We sell field equipment by catalogue to survey offices, quarries and university mapping labs, and they keep asking for an aeroplane that carries a proper camera. I'd like you to design an electric twin-motor fixed-wing survey drone. We'll build about 100 a year. We're a small airframe workshop. We have no laminating room and nobody trained in lay-up, so don't plan on moulded composites.

The payload is a full-frame survey camera with a 35 mm lens, 1.3 kg in all. The body is 140 x 96 x 62 mm, the lens is 66 mm across and 50 mm long, and it has a 1/4-20 tripod thread. It looks straight down. One charge should cover 40 km of flight line. Keep the aircraft under 12 kg ready to fly and under 3 m in span. It travels in an estate car, so nothing packed may be longer than 2.1 m or wider than 1 m. Two people put it together in the field with tools that fit in a pocket, and they must be able to change the pack or the camera there.

Customers rarely have a strip. It leaves from our bungee rail, which climbs at 12 degrees, pulls with up to 300 N and lets go at 15 m/s, so it must fly at that speed. The rail has a flat carriage with a 4 mm thick ring that slips over a 5 mm pin pointing aft. It comes down in dry stubble or on stony ground, at 6 m/s or less, and the camera must not see more than 15 g. That has to work even if the flight electronics die. In the air, allow for 4 g in gusts and turns.

## Design

**1. Loads that follow from the brief**
- My mass estimate is 9.8 kg with pack and camera. I size the descent and landing for 10.9 kg, because sheet skins tend to gain weight, and check the wing at the 12 kg limit.
- At 4 g each side carries 9.8 x 9.81 x 4 / 2 = 192 N. A tenth of the span is fuselage, so a wing panel carries about 170 N, centred 680 mm from the middle.
- A parachute opening at 6 g puts about 580 N into the airframe, or 150 N at each of four harness points.

**2. Wing area for 15 m/s**
- The wing has 1.0 m² and spans 2.6 m. At 15 m/s, 12 kg needs a lift coefficient of 118 / (138 x 1.0) = 0.85. A plain 10% thick section reaches about 1.0, a whole wing about 0.9.
- A handier 0.75 m² wing would need 1.14 and stall as it left the rail.
- The section is symmetric. A cambered one lifts better but needs separate left and right mouldings. Here one panel serves both sides, turned over, so two skin moulds do the work of four.

**3. A wing that comes apart**
- A one-piece 2.6 m wing breaks the 2.1 m packing limit. Two panels slide onto a carbon joiner, 24.8 mm outside and 21 mm inside.
- At 9.8 kg the bending is 170 N x 0.68 m = 116 N m. Over a section modulus of 728 mm³ that is 160 MPa, against 400 MPa or more for a usual carbon tube.
- An 8 mm pin in front sets the incidence. An M6 stud behind holds the panel with a wing nut, reached through the main hatch.

**4. Sheet skins that stay flat**
- Without lay-up, the skins are ABS sheet over laser-cut plywood. Wing skins are 0.7 mm.
- Behind the main web, spruce stringers stand 45 mm apart. The sheet between them buckles at about 3.6 x 2,300 x (0.7/45)² = 2.0 MPa, against an estimated 1.3 MPa at 4 g.
- Without stringers the sheet behind the main web would have to be at least 1.5 mm thick, and since each skin is one sheet, that adds at least 1.3 kg. The stringers weigh under 0.2 kg.

**5. Motors and propellers**
- Each 406 mm propeller takes 0.95 N m and 33 A at 6,900 rpm and gives 40 N. The motor is rated at 0.7 N m with a 0.95 N m peak, so full thrust is for launch and climb only. The controller is limited to 33 A.
- At 10.9 kg, cruise at 19 m/s with a lift-to-drag ratio of 10 takes 10.7 N x 19 = 203 W, or about 400 W from the pack at half efficiency.
- The motor's own two ball bearings carry the propeller. A 3 mm aluminium cross and a 4 mm plywood firewall take the thrust, for which I allow 45 N.
- The shafts stand 358 mm from the middle, which leaves about 40 mm between blade tip and fuselage.

**6. Control surfaces**
- All surfaces reach 78 mm behind their hinge lines and have one section, so they share ribs. One servo type drives them all 1:1, with 0.4 N m rated and 0.8 N m peak.
- With a hinge-moment coefficient of 0.35 at full throw and 19 m/s (221 Pa), the pair of elevators needs 221 x 0.056 m² x 0.078 m x 0.35 = 0.34 N m. An aileron needs 0.32 N m and the rudder less than half that.
- At peak torque an 18 mm tail lever sees 0.8 / 0.018 = 44 N. A bearing beside each lever takes this off the 4 mm square shaft.

**7. Coming down without a strip**
- A belly landing arrives near 15 m/s and needs a long clear run, so it loses to a parachute. A 4.5 m² canopy with a drag coefficient of 1.33 lowers 10.9 kg at 5.4 m/s, or 12 kg at 5.7 m/s. That coefficient is for the open mouth's area; on cloth area it is nearer 0.8, which gives 7 m/s, so the order must name the mouth's area.
- Even perfectly steady braking at 15 g from 5.4 m/s needs 100 mm of travel, which no skid gives. A vented airbag under the belly gives 200 mm. I expect a peak of 1.2 kN, or 11 g.
- Plywood keel beams carry that force into three frames.
- Four harness legs keep the aircraft level under the canopy. With clips, one forgotten leg would leave the other three 580 / 3 = 193 N each on average instead of 150 N, and tip the aircraft off its airbag, perhaps onto someone. So the legs have no clips: each is an 8 mm tape, sewn through a rounded eye in the workshop, and it stays on when the wings come off.
- A separate trigger with its own sensors and battery opens the lid, fills the bag and cuts the motors. It doesn't need the autopilot.
- The latch finger works at 30 mm. Even with the pilot chute's full 25 N on it, friction costs 0.3 x 25 x 0.03 = 0.23 N m of the servo's 0.4 N m.

**8. The rail**
- Two runners lie on the carriage. The pull acts below the balance point and lifts the nose with about 42 N m. The ring holds it down with 42 / 0.47 m = 90 N on a 5 mm pin in an aluminium hook, then slides off aft.

**9. Camera, pack and stones**
- The tail is long, so the 2 kg pack goes in the nose and the camera just ahead of the wing joiner. The nose cap comes off with two screws.
- The camera stands on four rubber mounts and lifts out through the main hatch.
- Its window sits 8 mm above the runners' sole, clear of flat ground but not of taller stones, and is set in silicone so that it can be replaced. The airbag must be shown to cover it at touchdown.

**10. Power and leads**
- A 22.2 V, 16 Ah pack (355 Wh) feeds a power board, which has a fuse and electronic switch for each wing and separate converters for servos, autopilot and camera.
- An arming switch on the left side kills both motors whatever the autopilot does.
- Leads run along the bay walls and through frame openings. Each wing connects through a docking plug whose contacts float 0.8 mm, so they carry no wing load. The pitot hose runs to the airspeed sensor.

**Making, at 100 a year**
- Vacuum-formed ABS, trimmed: fuselage halves, hatches, wing and tail skins.
- Cut and rolled ABS: control surface skins and servo covers.
- Moulded ABS: the nose cap, which is too deep to draw from sheet.
- Printed PA12: fairings, rims, seam strips, skid and nacelle covers, whose shapes would each need a tool.
- Laser-cut plywood: frames, ribs, webs and decks, slotted so that they locate each other.
- Sawn spruce: stringers, surface spars and edge wedges.
- Aluminium: cut plates for mounts, eyes, levers and hook; turned nuts, studs and sockets.
- Others: aileron horns cut from phenolic laminate, threaded stainless pushrods, and the power board, etched and populated.
- Bought: motors, propellers, controllers, servos, carbon tubes, battery, avionics, parachute, airbag, hinges and fasteners.

**Assembly**
1. Slot and bond the frames, decks and keel beams, and set them in the right fuselage half.
2. Add the servo shelf, fin frame and seam strips, then close with the left half.
3. Bond on the fairings and skid, and bolt on the hook.
4. Build each wing frame, bond it into one skin and close with the other.
5. Fit the tail servos through the belly port, which is also how they are changed.
6. Fit tailplane, rudder and tail cap, then board, airbag and avionics.
7. Load the camera, join the wings, load the pack and the parachute, sew its four legs to their eyes, and fit the propellers last.

**Check against the brief**
- Span under 3 m: met, 2.6 m.
- Packed size: met. The fuselage is 1.83 m long, and 0.84 m wide with the tailplane on.
- Under 12 kg: 9.8 kg estimated, perhaps 10.9 kg; to be weighed.
- 40 km: 80% of 355 Wh at 400 W gives 42 minutes and 48 km. Whether the spare 8 km covers climb and turns must be worked out, then tested.
- Flight at 15 m/s: to be tested. On paper the wing has only about 5% more lift than it needs at 12 kg; if tail trim uses that up, the wing must grow.
- 4 g: on paper the joiner and skins hold even at 12 kg, with about 195 MPa of 400 and 1.6 MPa of 2.0; a wing load test is due.
- 6 m/s and 15 g: 5.4 m/s and 11 g calculated at 10.9 kg, and 5.7 m/s at 12 kg, if the canopy's area is its mouth's. The rubber mounts can pass more than 11 g to the camera, so their stiffness has to be calculated; drop tests are due.
- Recovery without the flight electronics: provided; to be tested.
- Rail: the pin stands out 13 mm, 7 mm below the belly, so the 4 mm ring fits; release to be tested.
- Pocket tools and pack changes: met, with small drivers and wing nuts.
- Camera changes and fitting the wings: to be tried, as for both the main hatch must lift out between the fixed harness legs. These aren't drawn yet, and their slack is still to be set.
- 100 a year without lay-up: no piece needs lay-up; the hours for two aircraft a week are still to be added up.

**Weak spots**
- An upright blade clears the runners' sole by only 7 mm, and the motors can't park their blades level. Propellers will break on the brief's stubble and stones. This stays open: it needs folding blades, or motors that park them level.
- ABS skins with stringers weigh more than a laminate would.
- The nacelles are open to cooling air and the motors are unsealed, so this is a dry-weather aircraft.

design.py (build123d, millimetres) builds the pieces and their assembly, and ends with product, the parts list, where each made piece names the folder of its shop programs. Its other words: bodies: what moves as one, the first standing still; joins: how the copies of a body hold; joints: a tree, each at 0 in the pose drawn; loops: pins that close a linkage; cables: drawn only; order: each copy with the way it comes from, and how far; show: about six seconds of the product at work; slings: cloth or cord fast to two bodies; yearly: how many are made in a year; spec: the ratings, loads, sizes and flows of such a product; drives: what moves each axis; tools: tool points with their payload; balances: it walks, flies, swims or balances. Part 1 of 5:

FILE: design.py
"""Twin-motor survey aircraft. x runs out along the left wing, y aft from the nose, z up from the belly skid."""
import functools
from math import asin, atan2, cos, degrees, hypot, pi, radians, sin, sqrt, tan

from build123d import *


BODY_WALL, SKIN_WALL, TAIL_WALL, SURFACE_WALL, NOSE_WALL, PRINT_WALL = 1.0, 0.7, 0.9, 0.5, 2.0, 1.1
SEAM, BOND, SPLIT, SLOT_PLAY = 0.5, 0.18, 0.09, 0.2  # gap round hatches; glue line under a skin; half the glue line between two skins; play of a tenon
PLY, THICK_PLY, THIN_PLY, TENON = 3, 4, 2, 20

# Fuselage rows: station, half width, belly, back, fullness below and above (2 is an ellipse)
BODY_ROWS = [
    (80, 54, 38, 149, 2.3, 2.3), (156, 78, 25, 184, 2.6, 2.7), (250, 98, 16, 215, 3.1, 3.6), (354, 109, 9, 234, 3.7, 4.4),
    (478, 116, 4, 248, 3.8, 4.6), (624, 118, 3, 256, 3.8, 4.6), (790, 115, 8, 254, 3.8, 4.6), (957, 105, 24, 245, 3.8, 4.6),
    (1144, 85, 49, 236, 3.8, 4.5), (1352, 56, 85, 231, 3.7, 4.3), (1560, 38, 116, 226, 3.6, 4.0), (1688, 33, 129, 221, 3.5, 3.7),
    (1820, 23, 140, 210, 3.0, 3.0),
]
BODY_DRAFT = 1.6  # back and belly fall away from the centre seam
NOSE_Z, NOSE_ROUND, LENGTH, TAIL_ROUND = 88, 80, 1832, 22
NOSE_SEAM = [(166, -10), (166, 104), (206, 162), (268, 206), (274, 250)]  # side view, from the belly up
NOSE_SEAM_RADII = (110, 180, 14)
COLLAR, LEDGE = 11, 8  # how far the nose collar and the hatch rims reach to each side of their seams
NOSE_SCREWS, NOSE_COUNTERSINK, NOSE_SCREW_SUNK = (263, 15), 4.5, 0.1  # station, angle from the back; flush, and painted with the cap
HEEL, HEEL_Z = 3.5, 48  # the collar's spigot is this thick at the belly, where the cap bears on it
HATCH_EDGE, LID_EDGE, HATCH_CORNER = ((467, 235), (816, 241.5)), ((872, 232), (1126, 219)), 5  # side view of the long edges
HATCH_SCREWS = [(0, 540), (0, 780), (78, 472), (-78, 472)]
LID_SCREWS, LID_HINGES, LID_OPEN = [(74, 888), (-74, 888)], (25, -25), 150
HINGE_SCREW, STAY_D, STAY_X, STAY_SAG = 12, 5, 61, 52  # a leaf's screw from its pin
STAY_ENDS = ((1001, 196), (1090, 211))  # side view: in the parachute box and in the lid's bracket
HARNESS_GAP, HARNESS_WAY, LATCH_PLAY = 1.5, 114, 0.6  # the harness tapes leave under the lid's front edge
PORT_EDGE, PORT_WAY = ((1378, 95.5), (1492, 113.5)), (31, 26)  # service port under the tail servos: side view of its edge, half its clear width at each end
PORT_SCREWS = (PORT_EDGE[0][0] + 5, PORT_EDGE[1][0] - 4)
ANTENNA_Y, ANTENNA_D, ANTENNA_LENGTH, SMA_HOLE, SMA_NUT, SMA_SEAT = 443, 11, 106, 6.5, 2, 3.2
PITOT_TIP, PYLON_FROM, PYLON_TO, PITOT_Z, PITOT_D, HOSE_Y = 279, 357, 434, 242, 4, 392
SWITCH_AT, SWITCH_CUT = (530, 156), (14, 11)
ACCESS_Y, ACCESS_HOLE = 1414, 14

# Wing: one panel of symmetric section serves both sides, and the right one is turned over.
# Side A (+z of the panel) has the nacelle cover, side B the servo cover.
WING_Z, WING_LE, WING_ROOT, WING_TIP = 210, 478, 134, 1300
ROOT_CHORD, TE_SWEEP, THICKNESS, TE_HALF = 412, 2, 0.1, 1.2
TIP_ROUND, TIP_RAKE = 100, 185
AILERON_FROM, AILERON_SPAN, AILERON_HINGES = 522, 676, (60, 300, 616)
NACELLE_X = 358
NACELLE_ROWS = [(422, 41.5), (427, 45), (445, 48), (480, 48.5), (530, 41), (585, 25), (622, 8)]  # station, radius
NACELLE_COVER, NACELLE_CORNER, NACELLE_COVER_WALL = (122, 488, 586), 5, 0.85  # width, from, to
NACELLE_SCREWS = [(NACELLE_X + s * 55, y) for y in (497, 573) for s in (-1, 1)]
VENT_X, VENT_Y, VENT_LENGTH, VENT_WIDTH = 16, 542, 46, 9
SERVO_U, SERVO_V = 250, -118  # aileron servo, along and ahead of the hinge line
SERVO_COVER, ARM_SLOT = (235, -121, 74), (44, 5)  # middle and size; slot for the arm
SERVO_COVER_SCREWS = [(SERVO_COVER[0] + a, SERVO_COVER[1] + b) for a in (-32, 32) for b in (-32, 32)]
FAIRING_DEPTH, FAIRING_FLARE = 36, 19
TAB_Y, TAB_EYE_Z, TAB_R, TAB_EYE, TAB_THICK, TAB_SCREW = (512, 769), 30, 11, 10, 3, 14

# Wing structure
SPAR_Y, SPAR_D, JOINER_D, SPAR_LENGTH, JOINER_LENGTH = 592, 27, 24.8, 732, 900
WEB_Y, WEB_TO = 611, 1236
RIBS = {"Inner rib": 280, "Break rib": 514, "Servo rib": 700, "Spar end rib": 860, "Outer rib": 1030, "Tip rib": 1203}
TENONED_RIBS = ("Servo rib", "Spar end rib", "Outer rib")
PIN_D, PIN_HOLE, PIN_LEAD_IN, PIN_OUT, STUD_SEAT = 8, 8.5, 11.5, 16, 97
PLUG_Y, PLUG_D, PLUG_FLAT, DOCK_D, DOCK_FLANGE, DOCK_FLAT, DOCK_LENGTH, DOCK_FLOAT = 551, 20, 9, 24, (28, 3), 12.5, 26, 0.8
NOSE_ROD, TAIL_ROD, TAIL_ROD_LENGTH, FIN_ROD_Z, WING_EDGE = 8, 5, 310, 258, (14, 2.5)  # both skins seat on a rod in the leading edge and a wedge in the trailing edge
NOSE_ROD_Y, BAYS_FROM = WING_LE + SKIN_WALL + BOND + NOSE_ROD / 2, WING_ROOT + THICK_PLY
NOSE_ROD_LENGTH = WING_TIP - TIP_ROUND - BAYS_FROM
STRINGER, STRINGER_PITCH, NOSE_STRINGER_Y = (3, 6), 45, 556
STRINGER_Y = [WEB_Y + PLY + STRINGER[0] / 2 + 0.15 + k * STRINGER_PITCH for k in range(5)]
INNER_BAYS, PAST_NACELLE = RIBS["Break rib"] - BAYS_FROM, NACELLE_X + NACELLE_COVER[0] / 2 + 7
STRINGERS = {  # length, and the side, station and inner end of each; they stop short of the nacelle and the servo bay
    "Long stringer": (RIBS["Tip rib"] - BAYS_FROM, [(side, STRINGER_Y[k], BAYS_FROM) for side, k in ((1, 0), (-1, 0), (1, 1), (1, 2), (1, 3), (-1, 3))]),
    "Middle stringer": (RIBS["Servo rib"] - BAYS_FROM, [(-1, y, BAYS_FROM) for y in STRINGER_Y[1:3]]),
    "Short stringer": (INNER_BAYS, [(side, STRINGER_Y[4], BAYS_FROM) for side in (1, -1)] + [(-1, y, RIBS["Tip rib"] - INNER_BAYS) for y in STRINGER_Y[1:3]]),
    "Inner nose stringer": (RIBS["Inner rib"] - BAYS_FROM, [(side, NOSE_STRINGER_Y, BAYS_FROM) for side in (1, -1)]),
    "Outer nose stringer": (RIBS["Tip rib"] - PAST_NACELLE, [(side, NOSE_STRINGER_Y, PAST_NACELLE) for side in (1, -1)]),
}
FIREWALL_Y, CHEEK_X, CONTROLLER_Y, CONTROLLER_Z = 469, 24, 522, -8
MOTOR_D, MOTOR_LENGTH, MOTOR_PATTERN, MOUNT_R, MOUNT_THICK = 52, 58, 25, 34, 3
PROP_D, PROP_PITCH, PROP_HUB, PROP_SEAT, PROP_ANGLES = 406, 203, 14, 8, (-4, 23)
NUT_D, NUT_LENGTH, NUT_THREAD, NUT_DRILL, NUT_BAR, NUT_BAR_Z, NUT_NOSE = 18, 29, 15, (6.8, 17.5), 3, 23, 4.85
NUT_PROFILE, NUT_OGIVE, NUT_TIP = [(NUT_D / 2, 0), (NUT_D / 2, 3), (7.5, 4.5), (7.5, 13)], (6.2, 21.5), (3.6, 27.4)  # radius, height
STUD_FLANGE, STUD_THREAD, STUD_LENGTH, STUD_CHAMFER, STUD_TAPER = (14, 2), 6, 54, 0.6, 4
STUD_SHANK = BAYS_FROM - STUD_SEAT - 3 - STUD_TAPER

# Control surfaces share one section: a round nose about the hinge line, and flat flanks.
# Their own axes are u along the hinge line and v aft.
SURFACE_CHORD, SURFACE_NOSE, SHROUD, END_GAP, SURFACE_TIP = 78, 8, 5, 2, 14
FLANK = degrees(asin((SURFACE_NOSE - SURFACE_WALL - 0.05) / SURFACE_CHORD))
FLANK_LENGTH = SURFACE_CHORD * cos(radians(FLANK))
HINGE_D, HINGE_HOLE, REAR_SPAR_V = 4, 11, -9.5
STRIP_V, STRIP_WIDTH, STRIP_HEIGHT = 4.1, 6, 12.8
EDGE_STRIP, SURFACE_BAY = (62, 72), 85  # the trailing edge's wedge, along the flank; about how far apart the ribs stand
HORN_THICK, HORN_ROOT, HORN_FOOT = 2, (10.2, 28), (12, 27, 1.5)
LONG_ARM, SHORT_ARM, ARM_THICK, BALL_LENGTH, LINK_REACH, LINK_SHANK = 30, 18, 2.5, 6, 10, 18
SERVO_LUGS, SERVO_LUG_Z, SERVO_THICK, LUG_THICK, SERVO_CORE = (-11.5, 25.5), -23, 10, 2, 1.3

# Tailplane and fin
TAIL_Z, TAIL_ROOT, TAIL_TIP, TAIL_LE, TAIL_SWEEP, ELEVATOR_Y = 168, 46, 418, 1478, 8.5, 1686
TAIL_TIP_ROUND, TAIL_TIP_RAKE = 56, 75
ELEVATOR_FROM, ELEVATOR_HINGES, RUDDER_HINGES = 44, (70, 300), (50, 255)
ELEVATOR_SPAN = TAIL_TIP - SURFACE_TIP - ELEVATOR_FROM
FIN_FOOT, FIN_TOP, FIN_LE, FIN_SWEEP, FIN_ROUND, FIN_RAKE, FIN_FILLET = 227, 550, 1342, 36.3, 32, 26, 15
RUDDER_Y, RUDDER_LEAN, RUDDER_SPAN = 1678, 5.5, 306  # the hinge line at the fin's foot
TAIL_SCREW = (60, 1646)

# Tail structure and linkage
TAIL_SPAR_Y, TAIL_SPAR_D, TAIL_JOINER_D, TAIL_SPAR_LENGTH, TAIL_JOINER_LENGTH = 1552, 12, 9.8, 200, 400
TAIL_RIBS = {"Tail root rib": TAIL_ROOT, "Tail middle rib": 236, "Tail tip rib": 358}
TONGUE = (1634, 1658, 22)  # from, to, how far it reaches into the tailplane
SHAFT, SHAFT_PLAY, SOCKET_D, SOCKET_COLLAR, SOCKET_LENGTH, SOCKET_SQUARE, SOCKET_RELIEF, SOCKET_CHAMFER = 4, 0.05, 8, (11, 7), 25, 12, 5.8, 0.4
LEVER_THICK, LEVER_HUB, LEVER_TIP = 5, 5.5, 3.5
ELEVATOR_ARM_X, RUDDER_LINK_U, RUDDER_SERVO_V, FIN_SPAR_V, FIN_RIB_U = 10, -36, -216, -180, 120
ELEVATOR_SHAFT, RUDDER_SHAFT = 100, (-45, 6)
SOCKET_PIN, SOCKET_PIN_U, SOCKET_PIN_HOLE = (2, 14), 12, 2.05
BEARING_BORE, BEARING_THICK, BEARING_WIDTH, BEARING_TENON, BEARING_PLAY, BEARING_BAR = 8, 5, 14, 8, 0.2, (-68, -46)
JOURNAL_D, JOURNAL_LENGTH, JOURNAL_FLANGE = BEARING_BORE - BEARING_PLAY, 7, (11, 1.2)
SHELF_Z, SHELF_TO, BRACKET_Y, BRACKET_THICK, BRACKET_SCREWS = TAIL_Z + SERVO_THICK / 2, 1496, (1432, 1482), 5, [(21, 1441), (21, 1474)]
CAP_SCREW_Y, CAP_LUG_Y = 1692, (1512, 1669)

# Fuselage structure and equipment. A frame's station is its aft face.
BATTERY_FRAME, NOSE_FRAME, FRONT_FRAME, CHUTE_FRAME, REAR_FRAME, SERVO_FRAME = 183, 296, 409, 855, 1147, 1366
MAIN_FRAME, WING_BEAM = SPAR_Y - SPAR_D / 2 - 0.05, SPAR_Y + SPAR_D / 2 + 0.05 + PLY
FRAME_BAND, BEAM_Z = 13, (194, 222)
SEAM_STRIP, SEAM_RIB, SEAM_GROOVE = (20, 1), (1, 5), (4, 0.15)  # the laps behind the centre seam: width and thickness, and those of their rib and glue groove
KEEL_X, KEEL_TENONS = 52, ((17, 26), (29, 38))
TRAY_Z, TRAY_FROM, TRAY_WIDTH, TRAY_REAR_WIDTH = 59, 66, 84, 96
BATTERY, BATTERY_Y, STRAP_Y, STRAP_WIDTH, STRAP_THICK = (77, 193, 66), 172, (128, 236), 20, 1.5
BATTERY_STOPS = (BATTERY_Y - BATTERY[1] / 2, BATTERY_Y + BATTERY[1] / 2 + 1.5 + PLY)
LEAD_X, LEAD_Z, LEAD_D, GROMMET_HOLE = 7, 135, 5, 8
BOARD, BOARD_Z, BOARD_HOLES, BOARD_THICK, SPACER, PACK_LEAD_HOLE = (124, 104), 130, (116, 96), 1.6, 6, 4.4
BOARD_SOCKETS = {"plus": (-LEAD_X, -43), "minus": (LEAD_X, -43), "left": (51, -11), "right": (-51, -11), "switch": (46, -37), "trigger": (46, -45),
                 "tail servos": (-43, 45), "wing servos": (-14, 45), "autopilot": (14, 46), "camera": (43, 46)}
DECK_Z, BOX_Z, BOX_WIDTH, BOX_HEIGHT, GNSS_Z, LATCH_Z = 44, 116, 124, 86, 174, 226.5
WIDE_TENONS, NARROW_TENONS = (-46, 46), (-16, 16)
CAMERA_Y, CAMERA, LENS, CRADLE_THICK, DAMPER = 482, (140, 96, 62), (66, 50), 2, (12, 15)
CRADLE_Z, CRADLE_TAB, CRADLE_BEND, CAMERA_SCREW_Z, CAMERA_SCREW_HOLE = DECK_Z + PLY + DAMPER[1], (40, 44), 2, 32, 6.6
AUTOPILOT, AUTOPILOT_Y, PAD_THICK = (50, 82, 16), 632, 5
RADIO, RECEIVER, AIRSPEED, GNSS, PARACHUTE, CONTROLLER = (28, 50, 12), (22, 40, 10), (20, 26, 10), (50, 14), (120, 184, 95), (30, 48, 14)
RADIO_AT, RECEIVER_AT, AIRSPEED_AT, GNSS_Y, PARACHUTE_Y = (-54, 680), (54, 712), (54, 656), 819, 988
RISER_X, PILOT_CHUTE, BACKUP, TRIGGER, BACKUP_AT, TRIGGER_AT = -76, (100, 27), (30, 56, 15), (30, 44, 12), (-24, 332), (24, 326)
AIRBAG_D, AIRBAG_Y, AIRBAG_Z, AIRBAG_SCREW = 88, 636, 3, 34
BATTERY_PLUG, BATTERY_PLUG_Y = (21, 46, 10), 184
DAMPERS = [(x, CAMERA_Y + y) for x in (-44, 44) for y in (-61, 61)]
WINDOW_D, GLASS_D, GLASS_THICK, GLASS_Z, WINDOW_HOLE, SKID_Y, RUNNER = 50, 58, 1.5, 8, 66, (420, 700), 6
HOOK_Y, HOOK_WIDTH, HOOK_BASE, HOOK_DEPTH, HOOK_THROAT, HOOK_BOLTS, HOOK_BLOCK = 184, 12, 42, 14, 7, (14, 24), 10
HOOK_PIN, HOOK_PIN_SEAT, HOOK_PIN_HOLE = (5, 24), 11, 5.1
PILOT_22, CLEAR_22, CLEAR_M2, CLEAR_M3, COUNTERSINK = 1.7, 2.5, 2.2, 3.4, 6.8
INSERT_M2, INSERT_M3, INSERT_LENGTH, T_NUT, COLLAR_SPIGOT = 3, 4, 4, 4, NOSE_WALL + 0.15  # holes for inserts and T-nuts; the nose cap's seat
FORWARD, AFT, LEFT, RIGHT, UP, DOWN = (0, -1, 0), (0, 1, 0), (1, 0, 0), (-1, 0, 0), (0, 0, 1), (0, 0, -1)
STANDING, HANGING = (Align.CENTER, Align.CENTER, Align.MIN), (Align.CENTER, Align.CENTER, Align.MAX)


# ---------------------------------------------------------------- curves
def steps(a, b, count):
    return [a + (b - a) * k / count for k in range(count + 1)]


def blend(rows, s):
    """The values at station s on a smooth curve through the rows."""
    k = min(max(sum(r[0] <= s for r in rows) - 1, 0), len(rows) - 2)
    h = rows[k + 1][0] - rows[k][0]
    t = (s - rows[k][0]) / h

    def slope(i, c):
        j = min(max(i, 1), len(rows) - 2)
        (a, u), (b, v), (d, w) = ((r[0], r[c]) for r in rows[j - 1:j + 2])
        return (v - u) / (b - a) + ((w - v) / (d - b) - (v - u) / (b - a)) / (d - a) * (2 * rows[i][0] - a - b)

    return [(1 + 2 * t) * (1 - t) ** 2 * rows[k][c] + t * (1 - t) ** 2 * h * slope(k, c) + t * t * (3 - 2 * t) * rows[k + 1][c] + t * t * (t - 1) * h * slope(k + 1, c)
            for c in range(1, len(rows[0]))]


def beside(curve, k, inset):
    """The point of a plane curve at k, moved to its right."""
    (u, v), (u0, v0), (u1, v1) = curve(k), curve(k - 1e-4), curve(k + 1e-4)
    run = hypot(u1 - u0, v1 - v0)
    return u + inset * (v1 - v0) / run, v - inset * (u1 - u0) / run


def solve(f, a, b):
    rising = f(a) < 0
    for _ in range(30):
        a, b = ((a + b) / 2, b) if (f((a + b) / 2) < 0) == rising else (a, (a + b) / 2)
    return a


def through(points):
    return Edge.make_spline([Vector(*p) for p in points], parameters=list(range(len(points))))


def lines(*points):
    return [Edge.make_line(a, b) for a, b in zip(points, points[1:]) if (Vector(a) - Vector(b)).length > 1e-6]


def slab(x=(-1500, 1500), y=(-500, 2000), z=(-600, 700)):
    return Solid.make_box(x[1] - x[0], y[1] - y[0], z[1] - z[0], Plane((x[0], y[0], z[0])))


def peg(plane, d, start, end):
    """A cylinder on a plane's normal."""
    return Solid.make_cylinder(d / 2, end - start, plane.offset(start))


def across(y, z, d, start=-200, end=200):
    return peg(Plane((0, y, z), z_dir=(1, 0, 0)), d, start, end)


def patch(x, y):
    return Face(Wire.make_polygon([(x[0], y[0]), (x[1], y[0]), (x[1], y[1]), (x[0], y[1])]))


def facing_up(wire):
    face = Face(wire)
    return face if face.normal_at().Z > 0 else -face


def paired(points, flip):
    """A flat face between a curve and its mirror image."""
    other = [flip(*p) for p in points]
    return facing_up(Wire([through(points), *lines(points[-1], other[-1]), through(other[::-1]), *lines(other[0], points[0])]))


# ---------------------------------------------------------------- the fuselage's form
@functools.cache
def body_row(y):
    """Half width, belly, back and fullness; nose and tail close round."""
    half, low, high, *full = blend(BODY_ROWS, max(y, NOSE_ROUND))
    if y < NOSE_ROUND:
        t, behind = y / NOSE_ROUND, blend(BODY_ROWS, NOSE_ROUND + 1)

        def nose(size, grown):
            rate = 2 * size * (grown - size) * NOSE_ROUND
            return sqrt((2 * size ** 2 - rate) * t + (rate - size ** 2) * t * t)

        return nose(half, behind[0]), NOSE_Z - nose(NOSE_Z - low, NOSE_Z - behind[1]), NOSE_Z + nose(high - NOSE_Z, behind[2] - NOSE_Z), *(2 + (n - 2) * t for n in full)
    edge = 0.8 * (TAIL_ROUND - sqrt(TAIL_ROUND ** 2 - max(y - LENGTH + TAIL_ROUND, 0) ** 2))
    return half - edge, low + edge, high - edge, *full


def body_point(y, angle, inset=0.0):
    """(x, z) on the section at y; the angle runs from the back (0) over the left side to the belly (180)."""
    def curve(a, y=y):
        half, low, high, below, above = body_row(y)
        s, c = sin(radians(a)), cos(radians(a))
        n = above if c > 0 else below
        r = (abs(s) ** n + abs(c) ** n) ** (-1 / n)
        return half * r * s, (low + high) / 2 + ((high - low) / 2 - half * r * s * tan(radians(BODY_DRAFT))) * r * c

    (x, z), (x1, z1), (x2, z2) = curve(angle), beside(curve, angle, 1), curve(angle, y + 0.05)
    taper = ((x2 - x) * (x1 - x) + (z2 - z) * (z1 - z)) / 0.05
    depth = inset * hypot(1, taper)
    return x + (x1 - x) * depth, z + (z1 - z) * depth


def back_angle(x, y):
    return solve(lambda a: body_point(y, a)[0] - abs(x), -1, 90)


def on_body(y, angle, side=1):
    """A plane that touches the fuselage's outside, with its normal outward."""
    def point(y, a):
        x, z = body_point(y, a)
        return Vector(side * x, y, z)

    normal = (point(y, angle + 0.1) - point(y, angle - 0.1)).cross(point(y + 0.5, angle) - point(y - 0.5, angle)) * side
    return Plane(point(y, angle), z_dir=normal if 0.01 < angle < 179.99 else (0, normal.Y, normal.Z))


def on_back(x, y):
    return on_body(y, back_angle(x, y) if x else 0, 1 if x >= 0 else -1)


def body_wire(y, inset, left_only):
    points = [(x, y, z) for x, z in (body_point(y, a, inset) for a in (steps(-7.5, 187.5, 26) if left_only else steps(0, 180, 24)))]
    if left_only:
        return Wire([through(points), *lines(points[-1], points[0])])
    points[0], points[-1] = (0, *points[0][1:]), (0, *points[-1][1:])
    return Wire([through(points), through([(-x, y, z) for x, y, z in points[::-1]])])


def hull(start, end, inset=0.0, left_only=False):
    """The fuselage between two stations, inset from its outside."""
    count = max(4, round((end - start) / 32))
    if start < 10:
        stations = [start + (end - start) * t * t for t in steps(0.02, 1, 22)]
    elif end > LENGTH - TAIL_ROUND:
        stations = [start + (end - start) * (1 - t * t) for t in steps(1, 0.03, 20)]
    else:
        stations = steps(start, end, count)
    return Solid.make_loft([body_wire(y, inset, left_only) for y in stations])


def nose_seam(shift=0.0):
    """Side view of all that lies ahead of the nose seam."""
    corners = [(y + shift, z) for y, z in NOSE_SEAM]
    face = facing_up(Wire.make_polygon([(-20, corners[0][1]), *corners, (-20, corners[-1][1])]))
    for corner, radius in zip(corners[1:], NOSE_SEAM_RADII):
        face = face.fillet_2d(radius, [min(face.vertices(), key=lambda v: (Vector(v) - Vector(corner)).length)])
    return face


def sideways(face):
    return Solid.extrude(Plane.YZ.offset(-200) * face, (400, 0, 0))


def edge_frame(edge):
    """A hatch's own axes, with y along its long edges, and its length."""
    (y0, z0), (y1, z1) = edge
    return Location((0, y0, z0), (degrees(atan2(z1 - z0, y1 - y0)), 0, 0)), hypot(y1 - y0, z1 - z0)


def hatch_opening(edge):
    """Side view of the opening for a hatch."""
    place, length = edge_frame(edge)
    face = patch((0, length), (0, 60))
    return Location(edge[0], place.orientation.X) * face.fillet_2d(HATCH_CORNER, face.vertices())


def port_opening(inset=0.0):
    """Side view of the service port in the belly."""
    place, length = edge_frame(PORT_EDGE)
    face = patch((inset, length - inset), (-40, -inset))
    return Location(PORT_EDGE[0], place.orientation.X) * face.fillet_2d(HATCH_CORNER - inset, face.vertices())


# ---------------------------------------------------------------- the flying surfaces' forms
def foil_height(k, half):
    """NACA four-digit thickness at k squared of the chord, with a blunt trailing edge."""
    return 10 * half * (0.2969 * k - 0.126 * k ** 2 - 0.3516 * k ** 4 + 0.2843 * k ** 6 - 0.1036 * k ** 8) + (TE_HALF - SKIN_WALL) * k * k


def foil_point(foil, k, inset):
    """(y, height) on a section (leading edge, chord, half thickness)."""
    lead, chord, half = foil
    return beside(lambda k: (lead + SKIN_WALL + (chord - 2 * SKIN_WALL) * k * k, foil_height(k, half - SKIN_WALL)), k, inset - SKIN_WALL)


def foil_k(foil, y, inset):
    return solve(lambda k: foil_point(foil, k, inset)[0] - y, 0, 1.1)


def foil_at(foil, y, inset=0.0):
    return foil_point(foil, foil_k(foil, y, inset), inset)[1]


def foil_wire(foil, inset, place, end=None):
    """Half a section, reaching a little under its chord plane. place turns (y, height) into a point; end cuts it short."""
    last = foil_k(foil, end or foil[0] + foil[1] - inset, inset)
    flat = [foil_point(foil, last * k * (0.6 + 0.4 * k), inset) for k in steps(0, 1, 16)]
    under = -3 - inset / 4
    return Wire([through([place(*p) for p in flat]), *lines(*(place(*p) for p in (flat[-1], (flat[-1][0], under), (flat[0][0], under), flat[0])))])


def rounding(s, tip, length):
    """1 inboard of a tip, falling on a quarter ellipse towards it."""
    return sqrt(1 - (max(s - tip + length, 0) / length * 0.985) ** 2)


def wing_te(x):
    return WING_LE + ROOT_CHORD - (x - WING_ROOT) * tan(radians(TE_SWEEP))


def wing_foil(x):
    f = rounding(x, WING_TIP, TIP_ROUND)
    lead = WING_LE + TIP_RAKE * (1 - f)
    return lead, wing_te(x) - lead, SKIN_WALL + ((wing_te(x) - WING_LE) * THICKNESS / 2 - SKIN_WALL) * f ** 0.7


def hinged_foil(lead, hinge, f):
    """A tail section that is as thick inside, at the hinge line, as its control surface."""
    chord = hinge + SURFACE_CHORD - lead
    k = sqrt((hinge - lead) / chord)
    return lead, chord, SKIN_WALL + sqrt(f) * (SURFACE_NOSE - foil_height(k, 0)) / (foil_height(k, 1) - foil_height(k, 0))


def tail_foil(x):
    f = rounding(x, TAIL_TIP, TAIL_TIP_ROUND)
    return hinged_foil(TAIL_LE + (x - TAIL_ROOT) * tan(radians(TAIL_SWEEP)) + TAIL_TIP_RAKE * (1 - f), ELEVATOR_Y, f)


def rudder_y(z):
    return RUDDER_Y - (z - FIN_FOOT) * tan(radians(RUDDER_LEAN))


def fin_foil(z):
    f = rounding(z, FIN_TOP, FIN_ROUND)
    return hinged_foil(FIN_LE + (z - FIN_FOOT) * tan(radians(FIN_SWEEP)) + FIN_RAKE * (1 - f), rudder_y(z), f)


def blade(foil, root, tip, length, inset, place, end=lambda s: None):
    """One side of a wing, tailplane or fin: straight from the root, then a rounded tip."""
    def wire(s):
        at = s - inset * max(s - tip + length, 0) / length
        return foil_wire(foil(s), inset, lambda y, h: place(at, y, h), end(s))

    rounded = [tip - length + length * sin(a) / sin(1.3) for a in steps(0, 1.3, 8)]
    return Solid.make_loft([wire(s) for s in steps(root, tip - length, 4)]).fuse(Solid.make_loft([wire(s) for s in rounded]))


def nacelle_radius(y, inset=0.0):
    radius = blend(NACELLE_ROWS, y)[0]
    return radius - inset * hypot(1, (blend(NACELLE_ROWS, y + 0.1)[0] - radius) / 0.1)


def nacelle(inset, past=0):
    """One side of a nacelle. past lengthens it ahead of its mouth."""
    mouth, widest, tail = NACELLE_ROWS[0][0], NACELLE_ROWS[2][0], NACELLE_ROWS[-1][0]
    points = [(nacelle_radius(y, inset), y) for y in (*steps(mouth, widest, 5)[:-1], *steps(widest, tail, 14))]
    ahead = (points[0][0] - past * 0.6, mouth - past)
    profile = Face(Wire([Edge.make_spline([Vector(*p) for p in points]), *lines(points[-1], (0, tail), (0, ahead[1]), ahead, points[0])]))
    return Pos(NACELLE_X, 0, 0) * Solid.revolve(profile.rotate(Axis.Y, 20), -220, Axis.Y)


@functools.cache
def wing_form(inset, past=0):
    """Side A of a panel with its half nacelle. past lengthens it at the open root and mouth."""
    panel = blade(wing_foil, WING_ROOT - past, WING_TIP, TIP_ROUND, inset, lambda x, y, h: (x, y, h))
    return panel.fuse(nacelle(inset, past)) & slab(z=(SPLIT, 100))


def wing_patch(start, end, inset):
    """Side A of the panel between two stations, as far aft as the rear spar."""
    return Solid.make_loft([foil_wire(wing_foil(x), inset, lambda y, h: (x, y, h), 760) for x in (start, end)], ruled=True)


@functools.cache
def tail_form(inset, past=0):
    side = blade(tail_foil, TAIL_ROOT - past, TAIL_TIP, TAIL_TIP_ROUND, inset, lambda x, y, h: (x, y, h), lambda x: ELEVATOR_Y - SHROUD + past)
    return side & slab(z=(SPLIT, 100))


def fin_form(inset, past):
    def end(z):
        return rudder_y(z) + past

    foot, swept = FIN_FOOT + 1.2 * FIN_FILLET, inset / cos(radians(FIN_SWEEP)) - inset
    upper = blade(fin_foil, foot, FIN_TOP, FIN_ROUND, inset, lambda z, y, h: (h, y + swept, z), end)
    root = [foil_wire(fin_foil(z), inset - (foot - z) ** 2 / (5 * FIN_FILLET), lambda y, h: (h, y + swept, z), end(z)) for z in steps(foot - 2.2 * FIN_FILLET, foot, 4)]
    return upper.fuse(Solid.make_loft(root))


@functools.cache
def body_form(inset, past):
    """The left side of the fuselage with its fin, run out past the nose and tail seams."""
    return hull(NOSE_SEAM[0][0] - past, rudder_y(120) + past, inset, True).fuse(fin_form(inset, past - 6)) & slab((SPLIT, 200))


def root_wire(foil, grow, x, z, end=None):
    """A whole root section, grown all round, with a round tail."""
    last = foil_k(foil, end, 0) if end else 1
    upper = [foil_point(foil, last * k * (0.6 + 0.4 * k), -grow) for k in steps(0, 1, 12)]
    points = [(x, y, z - h) for y, h in upper[:0:-1]] + [(x, y, z + h) for y, h in upper]
    return Wire([through(points), Edge.make_three_point_arc(points[-1], (x, upper[-1][0] + upper[-1][1] * 0.8, z), points[0])])


def fairing_form(foil, face, z, depth, flare, droop, inset=0.0, end=None):
    """A root fairing that widens from its flat face into the fuselage, most on its underside."""
    def wire(t):
        grow = flare * t * (0.15 + 0.85 * t)
        return root_wire(foil, 0.4 + grow - inset * (1 + t / 2), face - inset - depth * t, z - droop * grow, end)

    return Solid.make_loft([wire(t) for t in steps(0, 1, 4)])


# ---------------------------------------------------------------- where things stand
PANELS = [Pos(0, 0, WING_Z), Pos(0, 0, WING_Z) * Rot(0, 180, 0)]
TAILS = [Pos(0, 0, TAIL_Z), Pos(0, 0, TAIL_Z) * Rot(0, 180, 0)]
AILERON = Location((AILERON_FROM, wing_te(AILERON_FROM) - SURFACE_CHORD, 0), -TE_SWEEP)
ELEVATOR = Pos(ELEVATOR_FROM, ELEVATOR_Y, 0)
RUDDER = Pos(0, RUDDER_Y, FIN_FOOT) * Rot(RUDDER_LEAN, 0, 0) * Rot(0, -90, 0)
MOTOR = Plane((NACELLE_X, FIREWALL_Y - MOUNT_THICK, 0), (0, 0, 1), (0, -1, 0)).location
HATCH, LID = edge_frame(HATCH_EDGE)[0], edge_frame(LID_EDGE)[0]
FAIRING_BED = Rot(45, 0, 0)  # the wing fairings lie across the printer's room


def at(place, x=0.0, y=0.0, z=0.0):
    return (place * Pos(x, y, z)).position


def way(place, x=0.0, y=0.0, z=0.0):
    return at(place, x, y, z) - place.position


def frame_place(y):
    """A plate across the fuselage, with its aft face at y: its x and y are the aircraft's x and z."""
    return Plane.XZ.offset(-y).location


def leaning_place(v):
    """A plate across the fin with its aft face at v of the rudder's axes: its y is the rudder's u."""
    return Pos(at(RUDDER, 0, v)) * Rot(90 + RUDDER_LEAN, 0, 0)


def rib_place(x):
    return Plane.YZ.offset(x).location


def rear_spar_place(surface):
    """A plate ahead of a hinge line: its x is the surface's u."""
    return surface * Pos(0, REAR_SPAR_V, 0) * Rot(90, 0, 0)


def on_wing(x, y, side=1):
    """A plane that touches side A (1) or B (-1) of a panel, with its normal outward."""
    foil = wing_foil(x)
    return Plane((x, y, side * foil_at(foil, y)), z_dir=(0, foil_at(foil, y - 0.5) - foil_at(foil, y + 0.5), side))


def on_tail(x, y):
    foil = tail_foil(x)
    return Plane((x, y, foil_at(foil, y)), z_dir=(0, foil_at(foil, y - 0.5) - foil_at(foil, y + 0.5), 1))


def servo_cover_arc():
    """The servo cover's own axes, on its inside at its front edge; its inner radius; its angle."""
    u, v, size = SERVO_COVER
    half = size / 2 - SEAM
    front, middle, back = (Vector(0, v + d, SKIN_WALL - foil_at(wing_foil(p.X), p.Y)) for d in (-half, 0, half) for p in [at(AILERON, u, v + d)])
    arc = Edge.make_three_point_arc(front, middle, back)
    heading = arc.tangent_at(0)
    return Location((u, front.Y, front.Z), (degrees(atan2(heading.Z, heading.Y)), 0, 0)), round(arc.radius), degrees(arc.length / round(arc.radius))


def on_servo_cover(u, v):
    """A plane that touches the servo cover's outside, in the cover's own axes."""
    _, radius, _ = servo_cover_arc()
    turn = degrees((v - SERVO_COVER[1] + SERVO_COVER[2] / 2 - SEAM) / radius)
    return Plane(Pos(u - SERVO_COVER[0], 0, radius) * Rot(turn, 0, 0) * Pos(0, 0, -radius - SKIN_WALL) * Rot(180, 0, 0))


def hook_place():
    """The launch hook's own axes, under the belly."""
    front, back = (body_point(y, 180)[1] for y in (HOOK_Y, HOOK_Y + HOOK_BASE))
    middle = body_point(HOOK_Y + HOOK_BASE / 2, 180)[1] - (front + back) / 2
    return Location((0, HOOK_Y, front + middle), (degrees(atan2(back - front, HOOK_BASE)), 0, 0))


def lid_hinge_place(x):
    """The pin of a lid hinge, over the lid's rear seam."""
    seat = on_back(abs(x) - 6, LID_EDGE[1][0] + 1)
    return Location((x, seat.origin.Y, seat.origin.Z), (degrees(atan2(-seat.z_dir.Y, seat.z_dir.Z)), 0, 0)) * Pos(0, 0, 1.68)


def hinge_screw_plane(x, leaf):
    """On the fixed (1) or the sprung (-1) leaf of a lid hinge."""
    return Plane(lid_hinge_place(x) * Pos(0, leaf * HINGE_SCREW, -0.9))


def stay_place(side):
    """Midway between the two eyes of a lid stay, with x outward."""
    a, b = (Vector(side * STAY_X, *end) for end in STAY_ENDS)
    return Plane((a + b) / 2, (side, 0, 0), Vector(LEFT).cross(b - a)).location


def stringer_place(side, y, start, length):
    """The inner end of a stringer's face that lies on the skin, with x along it and z outward."""
    a, b = (Vector(x, y, side * foil_at(wing_foil(x), y, SKIN_WALL + SPLIT)) for x in (start, start + length))
    along, out = (b - a).normalized(), on_wing(start + length / 2, y, side).z_dir
    return Plane(a, along, out - along * out.dot(along)).location


def stringer_places(name):
    length, runs = STRINGERS[name]
    return [stringer_place(*run, length) for run in runs]


WING_SERVO = AILERON * Plane((SERVO_U, SERVO_V, 0), (0, -1, 0), (1, 0, 0)).location
ELEVATOR_SERVO = Plane((ELEVATOR_ARM_X, ACCESS_Y, TAIL_Z), FORWARD, LEFT).location  # flat under its shelf, so that its screws face the port
RUDDER_SERVO = RUDDER * Plane((RUDDER_LINK_U + (BALL_LENGTH + ARM_THICK) / 2, RUDDER_SERVO_V, 0), FORWARD, RIGHT).location  # and its arm does
LATCH_SERVO = Pos(0, CHUTE_FRAME + SERVO_THICK / 2, LATCH_Z)
ELEVATOR_LEVER = Plane((ELEVATOR_ARM_X + ARM_THICK / 2 - LEVER_THICK, ELEVATOR_Y, TAIL_Z), (0, 0, -1), (1, 0, 0)).location
RUDDER_LEVER = RUDDER * Plane((RUDDER_LINK_U - BALL_LENGTH / 2 - LEVER_THICK, 0, 0), (0, 0, 1), (1, 0, 0)).location
JOURNALS = [ELEVATOR_LEVER * Rot(180, 0, 0), RUDDER_LEVER * Pos(0, 0, LEVER_THICK)]
BEARINGS = [Plane(at(journal, 0, 0, JOURNAL_FLANGE[1] + BEARING_PLAY), way(RUDDER, *FORWARD), way(journal, *UP)).location for journal in JOURNALS]
HORN = AILERON * rib_place(SERVO_U + ARM_THICK / 2 - HORN_THICK)


def linkage(arm, reach, far):
    """The two ends of a pushrod, each with its origin where the ball is bolted down and its x along the rod."""
    seats = arm * Pos(reach, 0, ARM_THICK / 2), far
    near_ball, far_ball = (at(seat, 0, 0, BALL_LENGTH / 2) for seat in seats)
    return [Plane(seat.position, (far_ball - near_ball) * s, way(seat, *UP)).location for seat, s in zip(seats, (1, -1))]


ARM_TURN = Rot(0, 0, 90)  # every arm stands square to its servo's case
AILERON_LINKS = linkage(WING_SERVO * ARM_TURN, LONG_ARM, HORN * Pos(0, -LONG_ARM, HORN_THICK))
ELEVATOR_LINKS = linkage(ELEVATOR_SERVO * ARM_TURN, SHORT_ARM, ELEVATOR_LEVER * Pos(SHORT_ARM, 0, LEVER_THICK))
RUDDER_LINKS = linkage(RUDDER_SERVO * ARM_TURN, SHORT_ARM, RUDDER_LEVER * Pos(SHORT_ARM, 0, LEVER_THICK))


def rod_length(links):
    return round((links[1].position - links[0].position).dot(way(links[0], *LEFT)) - 2 * LINK_REACH)


def lug_points(servo, place):
    """Where a servo's two fixing holes fall on a plate."""
    return [tuple((place.inverse() * servo * Pos(x, 0, SERVO_LUG_Z)).position)[:2] for x in SERVO_LUGS]


# ---------------------------------------------------------------- fuselage shell
def side_holes(side):
    """(y, z, diameter) of the round holes in a fuselage half."""
    common = [(SPAR_Y, WING_Z, SPAR_D + 0.4), (PLUG_Y, WING_Z, DOCK_D + 1), (TAB_Y[1], WING_Z, 2 * PIN_D + 0.6), (TAIL_SPAR_Y, TAIL_Z, TAIL_JOINER_D + 0.4)]
    return common + [(ACCESS_Y, TAIL_Z, ACCESS_HOLE)] * (side > 0)


def jig_holes():
    """(plane, diameter) of the holes in the back and belly, most of which lie half in each shell."""
    hook = [(Plane(hook_place() * Pos(0, y, 0) * Rot(180, 0, 0)), CLEAR_M3) for y in HOOK_BOLTS]
    belly = [(Plane((0, y, body_point(y, 180)[1]), z_dir=DOWN), d) for y, d in ((CAMERA_Y, WINDOW_HOLE), (AIRBAG_Y, AIRBAG_D + 1))]
    return [(on_back(0, ANTENNA_Y), SMA_HOLE), (on_back(0, HOSE_Y), 6), (hinge_screw_plane(LID_HINGES[0], 1), CLEAR_22), *belly, *hook]


def switch_cut():
    face = patch(*((c - size / 2, c + size / 2) for c, size in zip(SWITCH_AT, SWITCH_CUT)))
    return face.fillet_2d(1.5, face.vertices())


@functools.cache
def fuselage_shell():
    with BuildPart() as shell:
        add(body_form(0, 12))
        add(body_form(BODY_WALL, 16), mode=Mode.SUBTRACT)
        add([sideways(f) for f in (nose_seam(), hatch_opening(HATCH_EDGE), hatch_opening(LID_EDGE), port_opening())], mode=Mode.SUBTRACT)
        add(RUDDER * slab((-200, 400), (-SHROUD, 100), (-100, 100)), mode=Mode.SUBTRACT)
        add([peg(plane, d, -8, 3) for plane, d in jig_holes()] + [across(*hole) for hole in side_holes(-1)], mode=Mode.SUBTRACT)
    return shell.part


def make_fuselage_left():
    with BuildPart() as half:
        add(fuselage_shell())
        add([across(*side_holes(1)[-1]), sideways(switch_cut())], mode=Mode.SUBTRACT)
    return half.part


def make_fuselage_right():
    with BuildPart() as half:
        add(fuselage_shell().mirror(Plane.YZ))
    return half.part


def nose_screw_planes():
    return [on_body(*NOSE_SCREWS, side) for side in (1, -1)]


def nose_form(inset):
    return hull(0.05 + inset, 290 + inset, inset)


def make_nose_cap():  # moulded: it is too deep to form and too large for filament, and sintered nylon costs more than twice as much
    with BuildPart() as cap:
        add(nose_form(0))
        add(nose_form(NOSE_WALL), mode=Mode.SUBTRACT)
        add(sideways(nose_seam(-SEAM)), mode=Mode.INTERSECT)
        with Locations(*(plane.offset(-NOSE_SCREW_SUNK).location for plane in nose_screw_planes())):
            CounterSinkHole(CLEAR_M2 / 2, NOSE_COUNTERSINK / 2, 4, 90)
    return cap.part


def make_nose_collar():
    """The seam sweeps 100 aft as it rises, so the cap can't swing about its screws without pressing on the heel."""
    heel = slab(y=(140, 200), z=(0, HEEL_Z)) - hull(134, 210, COLLAR_SPIGOT + HEEL)
    room = hull(136, 304, COLLAR_SPIGOT + 0.9).cut(heel, *(peg(plane, 7, -8, 0) for plane in nose_screw_planes()))
    with BuildPart() as collar:
        add(hull(140, 300, BODY_WALL + BOND))
        add(sideways(nose_seam(COLLAR)), mode=Mode.INTERSECT)
        add(sideways(nose_seam()) - hull(138, 302, COLLAR_SPIGOT), mode=Mode.SUBTRACT)
        add([sideways(nose_seam(-COLLAR)), room], mode=Mode.SUBTRACT)
        add([peg(plane, INSERT_M2, -9, 0) for plane in nose_screw_planes()], mode=Mode.SUBTRACT)
    return collar.part


def section_face(place, thickness, inset):
    """The largest flat plate of this thickness that stands at place inside the fuselage."""
    plane, points = Plane(place), []
    for angle in steps(0, 180, 24):
        both = []
        for depth in (0, thickness):
            y = plane.origin.Y
            for _ in range(4):
                x, z = body_point(y, angle, inset)
                y += (plane.to_local_coords(Vector(x, y, z)).Z - depth) * -1 / plane.z_dir.Y
            both.append((hypot(x, z - sum(body_row(y)[1:3]) / 2), x * (0 < angle < 180), plane.to_local_coords(Vector(x, y, z)).Y))
        points.append(min(both)[1:])
    return paired(points, lambda x, y: (-x, y))


def make_tail_cap():
    seam, lip = -SHROUD + SEAM, REAR_SPAR_V + 0.4
    place = leaning_place(seam)
    with BuildPart() as cap:
        add(hull(1660, LENGTH - 0.1) & RUDDER * slab((-200, 100), (seam, 300), (-100, 100)))
        extrude(place * section_face(place, seam - lip, BODY_WALL + 0.35), seam - lip)
        add(hull(1662, LENGTH - 1.3, 0.85) & RUDDER * slab((-200, 100), (seam + 2, 300), (-100, 100)), mode=Mode.SUBTRACT)
        extrude(place * Pos(0, 0, -3) * section_face(place, seam - lip, BODY_WALL + 0.35 + PRINT_WALL), 10, mode=Mode.SUBTRACT)
        add(hull(1664, 1736, 0.5).cut(hull(1662, 1738, 2.6), RUDDER * slab((-200, 100), (-100, seam + 1), (-100, 100))) & slab(z=(0, 146)))  # thick floor round the screw
        with BuildSketch(Plane.YZ):  # the cap slides on over the elevator shaft
            with Locations((ELEVATOR_Y - 12, TAIL_Z)):
                SlotCenterToCenter(24, 2 * SHAFT)
        extrude(amount=50, both=True, mode=Mode.SUBTRACT)
        with BuildSketch(Plane(RUDDER * rib_place(-16))):  # and over the rudder's socket
            with Locations((-8, 0)):
                SlotCenterToCenter(16, SOCKET_COLLAR[0] + 2)
        extrude(amount=20, mode=Mode.SUBTRACT)
        with BuildSketch(Plane.YZ):  # sight hole at the linkage
            with Locations((1708, 186)):
                RegularPolygon(10, 3, rotation=90)
            fillet(vertices(), 3)
        extrude(amount=50, mode=Mode.SUBTRACT)
        add([slab((-7.5, 7.5), (1660, CAP_SCREW_Y + 7), (0, 140)) & hull(1648, 1702, BODY_WALL - 0.1), peg(on_body(CAP_SCREW_Y, 180), CLEAR_22, -3, 1)], mode=Mode.SUBTRACT)
    return cap.part


def seam_strip(start, end, belly=True):
    """A ribbed lap behind the centre seam, on which both halves seat and are bonded."""
    (width, thick), (rib, height), (groove, depth), outer = SEAM_STRIP, SEAM_RIB, SEAM_GROOVE, BODY_WALL + BOND
    with BuildPart() as strip:
        add(hull(start - 10, end + 10, outer) & slab((-width / 2, width / 2), (start, end), (0, 170) if belly else (170, 300)))
        add(hull(start - 12, end + 12, outer + thick) - slab((-rib / 2, rib / 2)), mode=Mode.SUBTRACT)
        add(hull(start - 14, end + 14, outer + height), mode=Mode.SUBTRACT)
        add(slab((-groove / 2, groove / 2), (start - 1, end + 1)) - hull(start - 16, end + 16, outer + depth), mode=Mode.SUBTRACT)
    return strip.part


def make_nose_keel_strip():
    return seam_strip(NOSE_FRAME, FRONT_FRAME - PLY)


def make_chute_keel_strip():
    return seam_strip(CHUTE_FRAME, REAR_FRAME - PLY)


def make_boom_keel_strip():
    return seam_strip(REAR_FRAME, SERVO_FRAME - PLY)


def make_nose_back_strip():
    return seam_strip(NOSE_FRAME, HOSE_Y - 6, belly=False)


def make_boom_back_strip():
    return seam_strip(REAR_FRAME, FIN_LE - 4, belly=False)


def make_airbag_ring():
    """Backs the edge of the airbag's hole, and the belly seam from there to the next frames."""
    seat, outer = Plane((0, AIRBAG_Y, 0)), BODY_WALL + BOND
    with BuildPart() as ring:
        add(hull(AIRBAG_Y - 60, AIRBAG_Y + 60, outer) & peg(seat, AIRBAG_D + 12, 0, 20))
        add(hull(AIRBAG_Y - 62, AIRBAG_Y + 62, outer + 1.5), mode=Mode.SUBTRACT)
        add(slab((-SEAM_STRIP[0] / 2 + 1, SEAM_STRIP[0] / 2 - 1)), mode=Mode.SUBTRACT)
        add(seam_strip(MAIN_FRAME, CHUTE_FRAME - PLY))
        add(peg(seat, AIRBAG_D + 0.6, 0, 20), mode=Mode.SUBTRACT)
    return ring.part


def make_cap_lug():
    """Laps the belly seam under the fin, and reaches over the foot of the fin post to take the tail cap's screw."""
    (width, thick), (rib, height), outer, (start, end) = SEAM_STRIP, SEAM_RIB, BODY_WALL + BOND, CAP_LUG_Y
    post = RUDDER * slab((-200, -90.5), (REAR_SPAR_V - THICK_PLY - 0.2, REAR_SPAR_V), (-50, 50))
    block = slab((-7, 7), (end - 1, CAP_SCREW_Y + 6), (0, 139.5))
    with BuildPart() as lug:
        add(hull(start - 10, end + 50, outer) & slab((-width / 2, width / 2), (start, end), (0, 139.5)).fuse(block))
        add(hull(start - 12, end + 12, outer + thick).cut(slab((-rib / 2, rib / 2)), block), mode=Mode.SUBTRACT)
        add(hull(start - 14, end + 14, outer + height) - block, mode=Mode.SUBTRACT)
        add([post, peg(on_body(CAP_SCREW_Y, 180), PILOT_22, -14, 0)], mode=Mode.SUBTRACT)
    return lug.part


def hatch_form(edge, past):
    """The back of the fuselage over a hatch, in the hatch's own axes."""
    place, length = edge_frame(edge)
    return place.inverse() * hull(edge[0][0] - 24, edge[1][0] + 24) & slab(y=(SEAM - past, length - SEAM + past), z=(SEAM, 100))


def hatch_corners(edge):
    """Plan of what is cut from a hatch's four corners to clear the round corners of its opening."""
    (y0, z0), (y1, z1) = edge
    length, faces = edge_frame(edge)[1], []
    for y, z, end, inward in ((y0, z0, 0, 1), (y1, z1, length, -1)):
        x = body_point(y, solve(lambda a: body_point(y, a)[1] - z, 0, 90))[0]
        for side in (1, -1):
            points = [(side * (x + a), end + inward * b) for a, b in ((-19, -2), (-5, 2.6), (3, 11), (3, -2))]
            faces.append(facing_up(Wire([Edge.make_three_point_arc(*points[:3]), *lines(points[2], points[3], points[0])])))
    return faces


def hatch_piece(edge, seats, front_gap=SEAM):
    back = edge_frame(edge)[0].inverse()
    with BuildPart() as hatch:
        add(hatch_form(edge, 0))
        if front_gap > SEAM:
            split(bisect_by=Plane((0, front_gap, 0), z_dir=AFT))
        add(back * hull(edge[0][0] - 26, edge[1][0] + 26, BODY_WALL), mode=Mode.SUBTRACT)
        extrude(hatch_corners(edge), 40, mode=Mode.SUBTRACT)
        add([back * peg(seat, CLEAR_22, -4, 1) for seat in seats], mode=Mode.SUBTRACT)
    return hatch.part


def hatch_seats():
    return [on_back(*p) for p in HATCH_SCREWS]

def lid_seats():
    return [on_back(*p) for p in LID_SCREWS] + [hinge_screw_plane(x, -1) for x in LID_HINGES]


def make_main_hatch():
    return hatch_piece(HATCH_EDGE, hatch_seats())


def make_parachute_lid():
    return hatch_piece(LID_EDGE, lid_seats(), HARNESS_GAP)


def rim_piece(edge, front, screws=(), sill=0.0):
    """A ledge under the edges of an opening, with a cross bar to each screw on the centre line; it reaches in by front at its front edge, where sill thickens it."""
    place, length = edge_frame(edge)
    start, end, outer = edge[0][0] - 20, edge[1][0] + 20, BODY_WALL + BOND

    def reach(along):
        _, y, z = at(place, 0, along, 5)
        return body_point(y, solve(lambda a: body_point(y, a, outer)[1] - z, 0, 90), outer)[0], along

    room = hull(start - 2, end + 2, outer + PRINT_WALL)
    if sill:
        room -= place * slab(y=(-LEDGE - 1, 3)) - hull(start - 4, end + 4, outer + sill)
    opening = place * Solid.extrude(paired([reach(along) for along in steps(front, length - LEDGE, 6)], lambda x, y: (-x, y)), (0, 0, 60))
    for x, y in screws:
        room -= peg(on_back(x, y), 7, -8, 0)
        opening -= slab(y=(y - 6, y + 6)) if x == 0 else peg(on_back(x, y), 10, -20, 20)
    with BuildPart() as rim:
        add(hull(start, end, outer) & place * slab(y=(-LEDGE, length + LEDGE), z=(-7, 60)))
        add([room, opening], mode=Mode.SUBTRACT)
        for p in screws:
            add(peg(on_back(*p), INSERT_M2, -9, 0), mode=Mode.SUBTRACT)
    return rim.part


def make_hatch_rim():  # it is clear from its front edge to the main frame, where the camera lifts out
    return rim_piece(HATCH_EDGE, LEDGE / 2, HATCH_SCREWS[1:])


def make_hatch_bow():
    """Stiffens the hatch over the camera, and comes off with it."""
    y, seat, outer = HATCH_SCREWS[0][1], hatch_seats()[0], BODY_WALL + BOND
    room = hull(y - 22, y + 22, outer + PRINT_WALL).cut(peg(seat, 7, -8, 0), slab(y=(y - 0.6, y + 0.6)))
    with BuildPart() as bow:
        add(hull(y - 20, y + 20, outer) & slab((-78, 78), (y - 6, y + 6), (WING_Z, 300)))
        add([room, hull(y - 24, y + 24, outer + 7.5), peg(seat, INSERT_M2, -9, 0)], mode=Mode.SUBTRACT)
    return bow.part


def make_lid_rim():
    end = LID_EDGE[1][0]
    with BuildPart() as rim:
        add(rim_piece(LID_EDGE, LEDGE + 1, sill=3))
        add(LID * slab((-HARNESS_WAY / 2, HARNESS_WAY / 2), (-0.5, LEDGE + 3)), mode=Mode.SUBTRACT)
        for x in LID_HINGES:  # a block under each fixed leaf
            add(hull(end - 20, end + 40, BODY_WALL + BOND + 0.02) & lid_hinge_place(x) * slab((-4, 4), (2, HINGE_SCREW + 4), (-11.5, 0)))
            add(peg(hinge_screw_plane(x, 1), PILOT_22, -12, 0), mode=Mode.SUBTRACT)
    return rim.part


def make_lid_bracket():
    """Takes the screws of the sprung leaves, and has an eye for each stay."""
    (eye_y, eye_z), seats, outer = STAY_ENDS[1], lid_seats()[2:], BODY_WALL + BOND
    end = seats[0].origin.Y + 3.4
    with BuildSketch(Plane.YZ) as post:
        Polygon((eye_y - 5.5, eye_z), (eye_y + 4, eye_z - 3.8), (end, eye_z + 15), (end, 250), (eye_y - 5.5, 250), align=None)
        with Locations((eye_y, eye_z)):
            Circle(5.5)
    posts = [Solid.extrude(Pos(x, 0, 0) * post.sketch.face(), (PLY, 0, 0)) for x in (STAY_X, -STAY_X - PLY)]
    room = hull(eye_y - 22, end + 22, outer + 2).cut(*posts, *(peg(seat, 6.4, -10.5, 0) for seat in seats))
    with BuildPart() as bracket:
        add(hull(eye_y - 20, end + 20, outer) & slab((-STAY_X - PLY - 2, STAY_X + PLY + 2), (eye_y - 7, end - 0.2), (eye_z - 8, 300)))
        add([room, slab((8 - STAY_X, STAY_X - 8), (eye_y - 8, end - 10)), across(eye_y, eye_z, STAY_D + 0.2)], mode=Mode.SUBTRACT)
        add([peg(seat, PILOT_22, -12, 0) for seat in seats], mode=Mode.SUBTRACT)
    return bracket.part


def make_lid_catch():
    y, under = LID_SCREWS[0][1], LATCH_Z - ARM_THICK / 2 - LATCH_PLAY
    reach = LATCH_SERVO.position.Y + LONG_ARM + 5
    room = hull(y - 22, y + 42, BODY_WALL + BOND + 2.5).cut(*(peg(on_back(*p), 7, -7, 0) for p in LID_SCREWS), slab((-8, 8), (reach, reach + 3.5)))
    with BuildPart() as catch:
        add(hull(y - 20, y + 40, BODY_WALL + BOND) & slab((-79, 79), (y - 4.5, reach + 4.5), (under - 3, 300)))
        add(room, mode=Mode.SUBTRACT)
        with BuildSketch(Plane(frame_place(reach + 1))):  # the tongue, with a ramp on the side that the finger comes from
            Polygon((-8, under - 3), (8, under - 3), (8, under), (-3, under), (-8, under - 1.6), align=None)
        extrude(amount=reach + 1 - (y - 4.5))
        add([peg(on_back(*p), PILOT_22, -8, 0) for p in LID_SCREWS], mode=Mode.SUBTRACT)
    return catch.part


def make_pitot_pylon():
    rows = [(PYLON_FROM, 2.5, 11), (PYLON_FROM + 4, 5, 15), (PYLON_FROM + 14, 6.5, 16), (HOSE_Y, 6.5, 13.5), (415, 5, 8.5), (PYLON_TO, 2.5, 2)]  # station, half width, height
    with BuildPart() as pylon:
        for y, half, height in rows:
            with BuildSketch(Plane(frame_place(y))):
                with Locations((0, body_point(y, 0)[1] - 1)):
                    Ellipse(half + 1, height + 1)
        loft()
        add(hull(PYLON_FROM - 20, PYLON_TO + 20, -0.05), mode=Mode.SUBTRACT)
        add(slab(z=(0, 230)), mode=Mode.SUBTRACT)
        bore = PITOT_D + 0.2
        add([peg(Plane((0, 0, PITOT_Z), z_dir=(0, 1, 0)), bore, PYLON_FROM - 1, PYLON_TO + 1), slab((-bore / 2 - 0.1, bore / 2 + 0.1), (HOSE_Y - 12, PYLON_TO + 1), (200, PITOT_Z + 1))], mode=Mode.SUBTRACT)
    return pylon.part


def make_skid():
    """Two runners under the keel beams, a strap over the belly seam, and a well that keeps the window off the ground."""
    shoulder = GLASS_Z + GLASS_THICK
    with BuildPart() as skid:
        with BuildSketch():
            with Locations((-KEEL_X, sum(SKID_Y) / 2), (KEEL_X, sum(SKID_Y) / 2)):
                SlotOverall(SKID_Y[1] - SKID_Y[0], RUNNER, rotation=90)
        extrude(amount=14)
        chamfer(edges().group_by(Axis.Z)[0], 1)
        with BuildSketch(Plane.XY.offset(1.2)):
            add(patch((-SEAM_STRIP[0] / 2, SEAM_STRIP[0] / 2), (FRONT_FRAME - PLY, MAIN_FRAME)))
            with Locations((0, CAMERA_Y), (0, MAIN_FRAME)):
                Rectangle(2 * KEEL_X, 10)
            with Locations((0, CAMERA_Y)):
                Circle(WINDOW_HOLE / 2 + 5)
        extrude(amount=12)
        add(hull(FRONT_FRAME - 20, SKID_Y[1] + 20, -0.05), mode=Mode.SUBTRACT)
        add(peg(Plane((0, CAMERA_Y, 0)), WINDOW_HOLE - 0.4, 2, shoulder + 1.2))
        with Locations((0, CAMERA_Y)):
            Cylinder(WINDOW_D / 2, 40, mode=Mode.SUBTRACT)
            Cylinder(GLASS_D / 2 + 1, 2 * shoulder, mode=Mode.SUBTRACT)
    return skid.part


# The aircraft is launched off a bungee rail that rises 12 deg. Its runners lie on the carriage, whose 4 mm ring is on the hook's pin and can't rise:
# the 42 N m by which the pull lifts the nose are held by 90 N on the pin, 0.47 m ahead of the runners' ends, until the carriage stops and the pin runs out of the ring.
def make_launch_hook():  # x runs aft
    with BuildPart() as hook:
        with BuildSketch():
            Polygon((0, 0), (0, -1.5), (9, -HOOK_DEPTH), (HOOK_BASE, -HOOK_DEPTH), (HOOK_BASE, 0), align=None)
        extrude(amount=HOOK_WIDTH)
        with Locations(*(Location((x, -HOOK_DEPTH, HOOK_WIDTH / 2), (90, 0, 0)) for x in HOOK_BOLTS)):
            CounterSinkHole(CLEAR_M3 / 2, COUNTERSINK / 2, counter_sink_angle=90)
        with Locations(Location((HOOK_BASE, -HOOK_THROAT - HOOK_PIN[0] / 2, HOOK_WIDTH / 2), (0, 90, 0))):
            Hole(HOOK_PIN_HOLE / 2, HOOK_PIN_SEAT)
    return hook.part
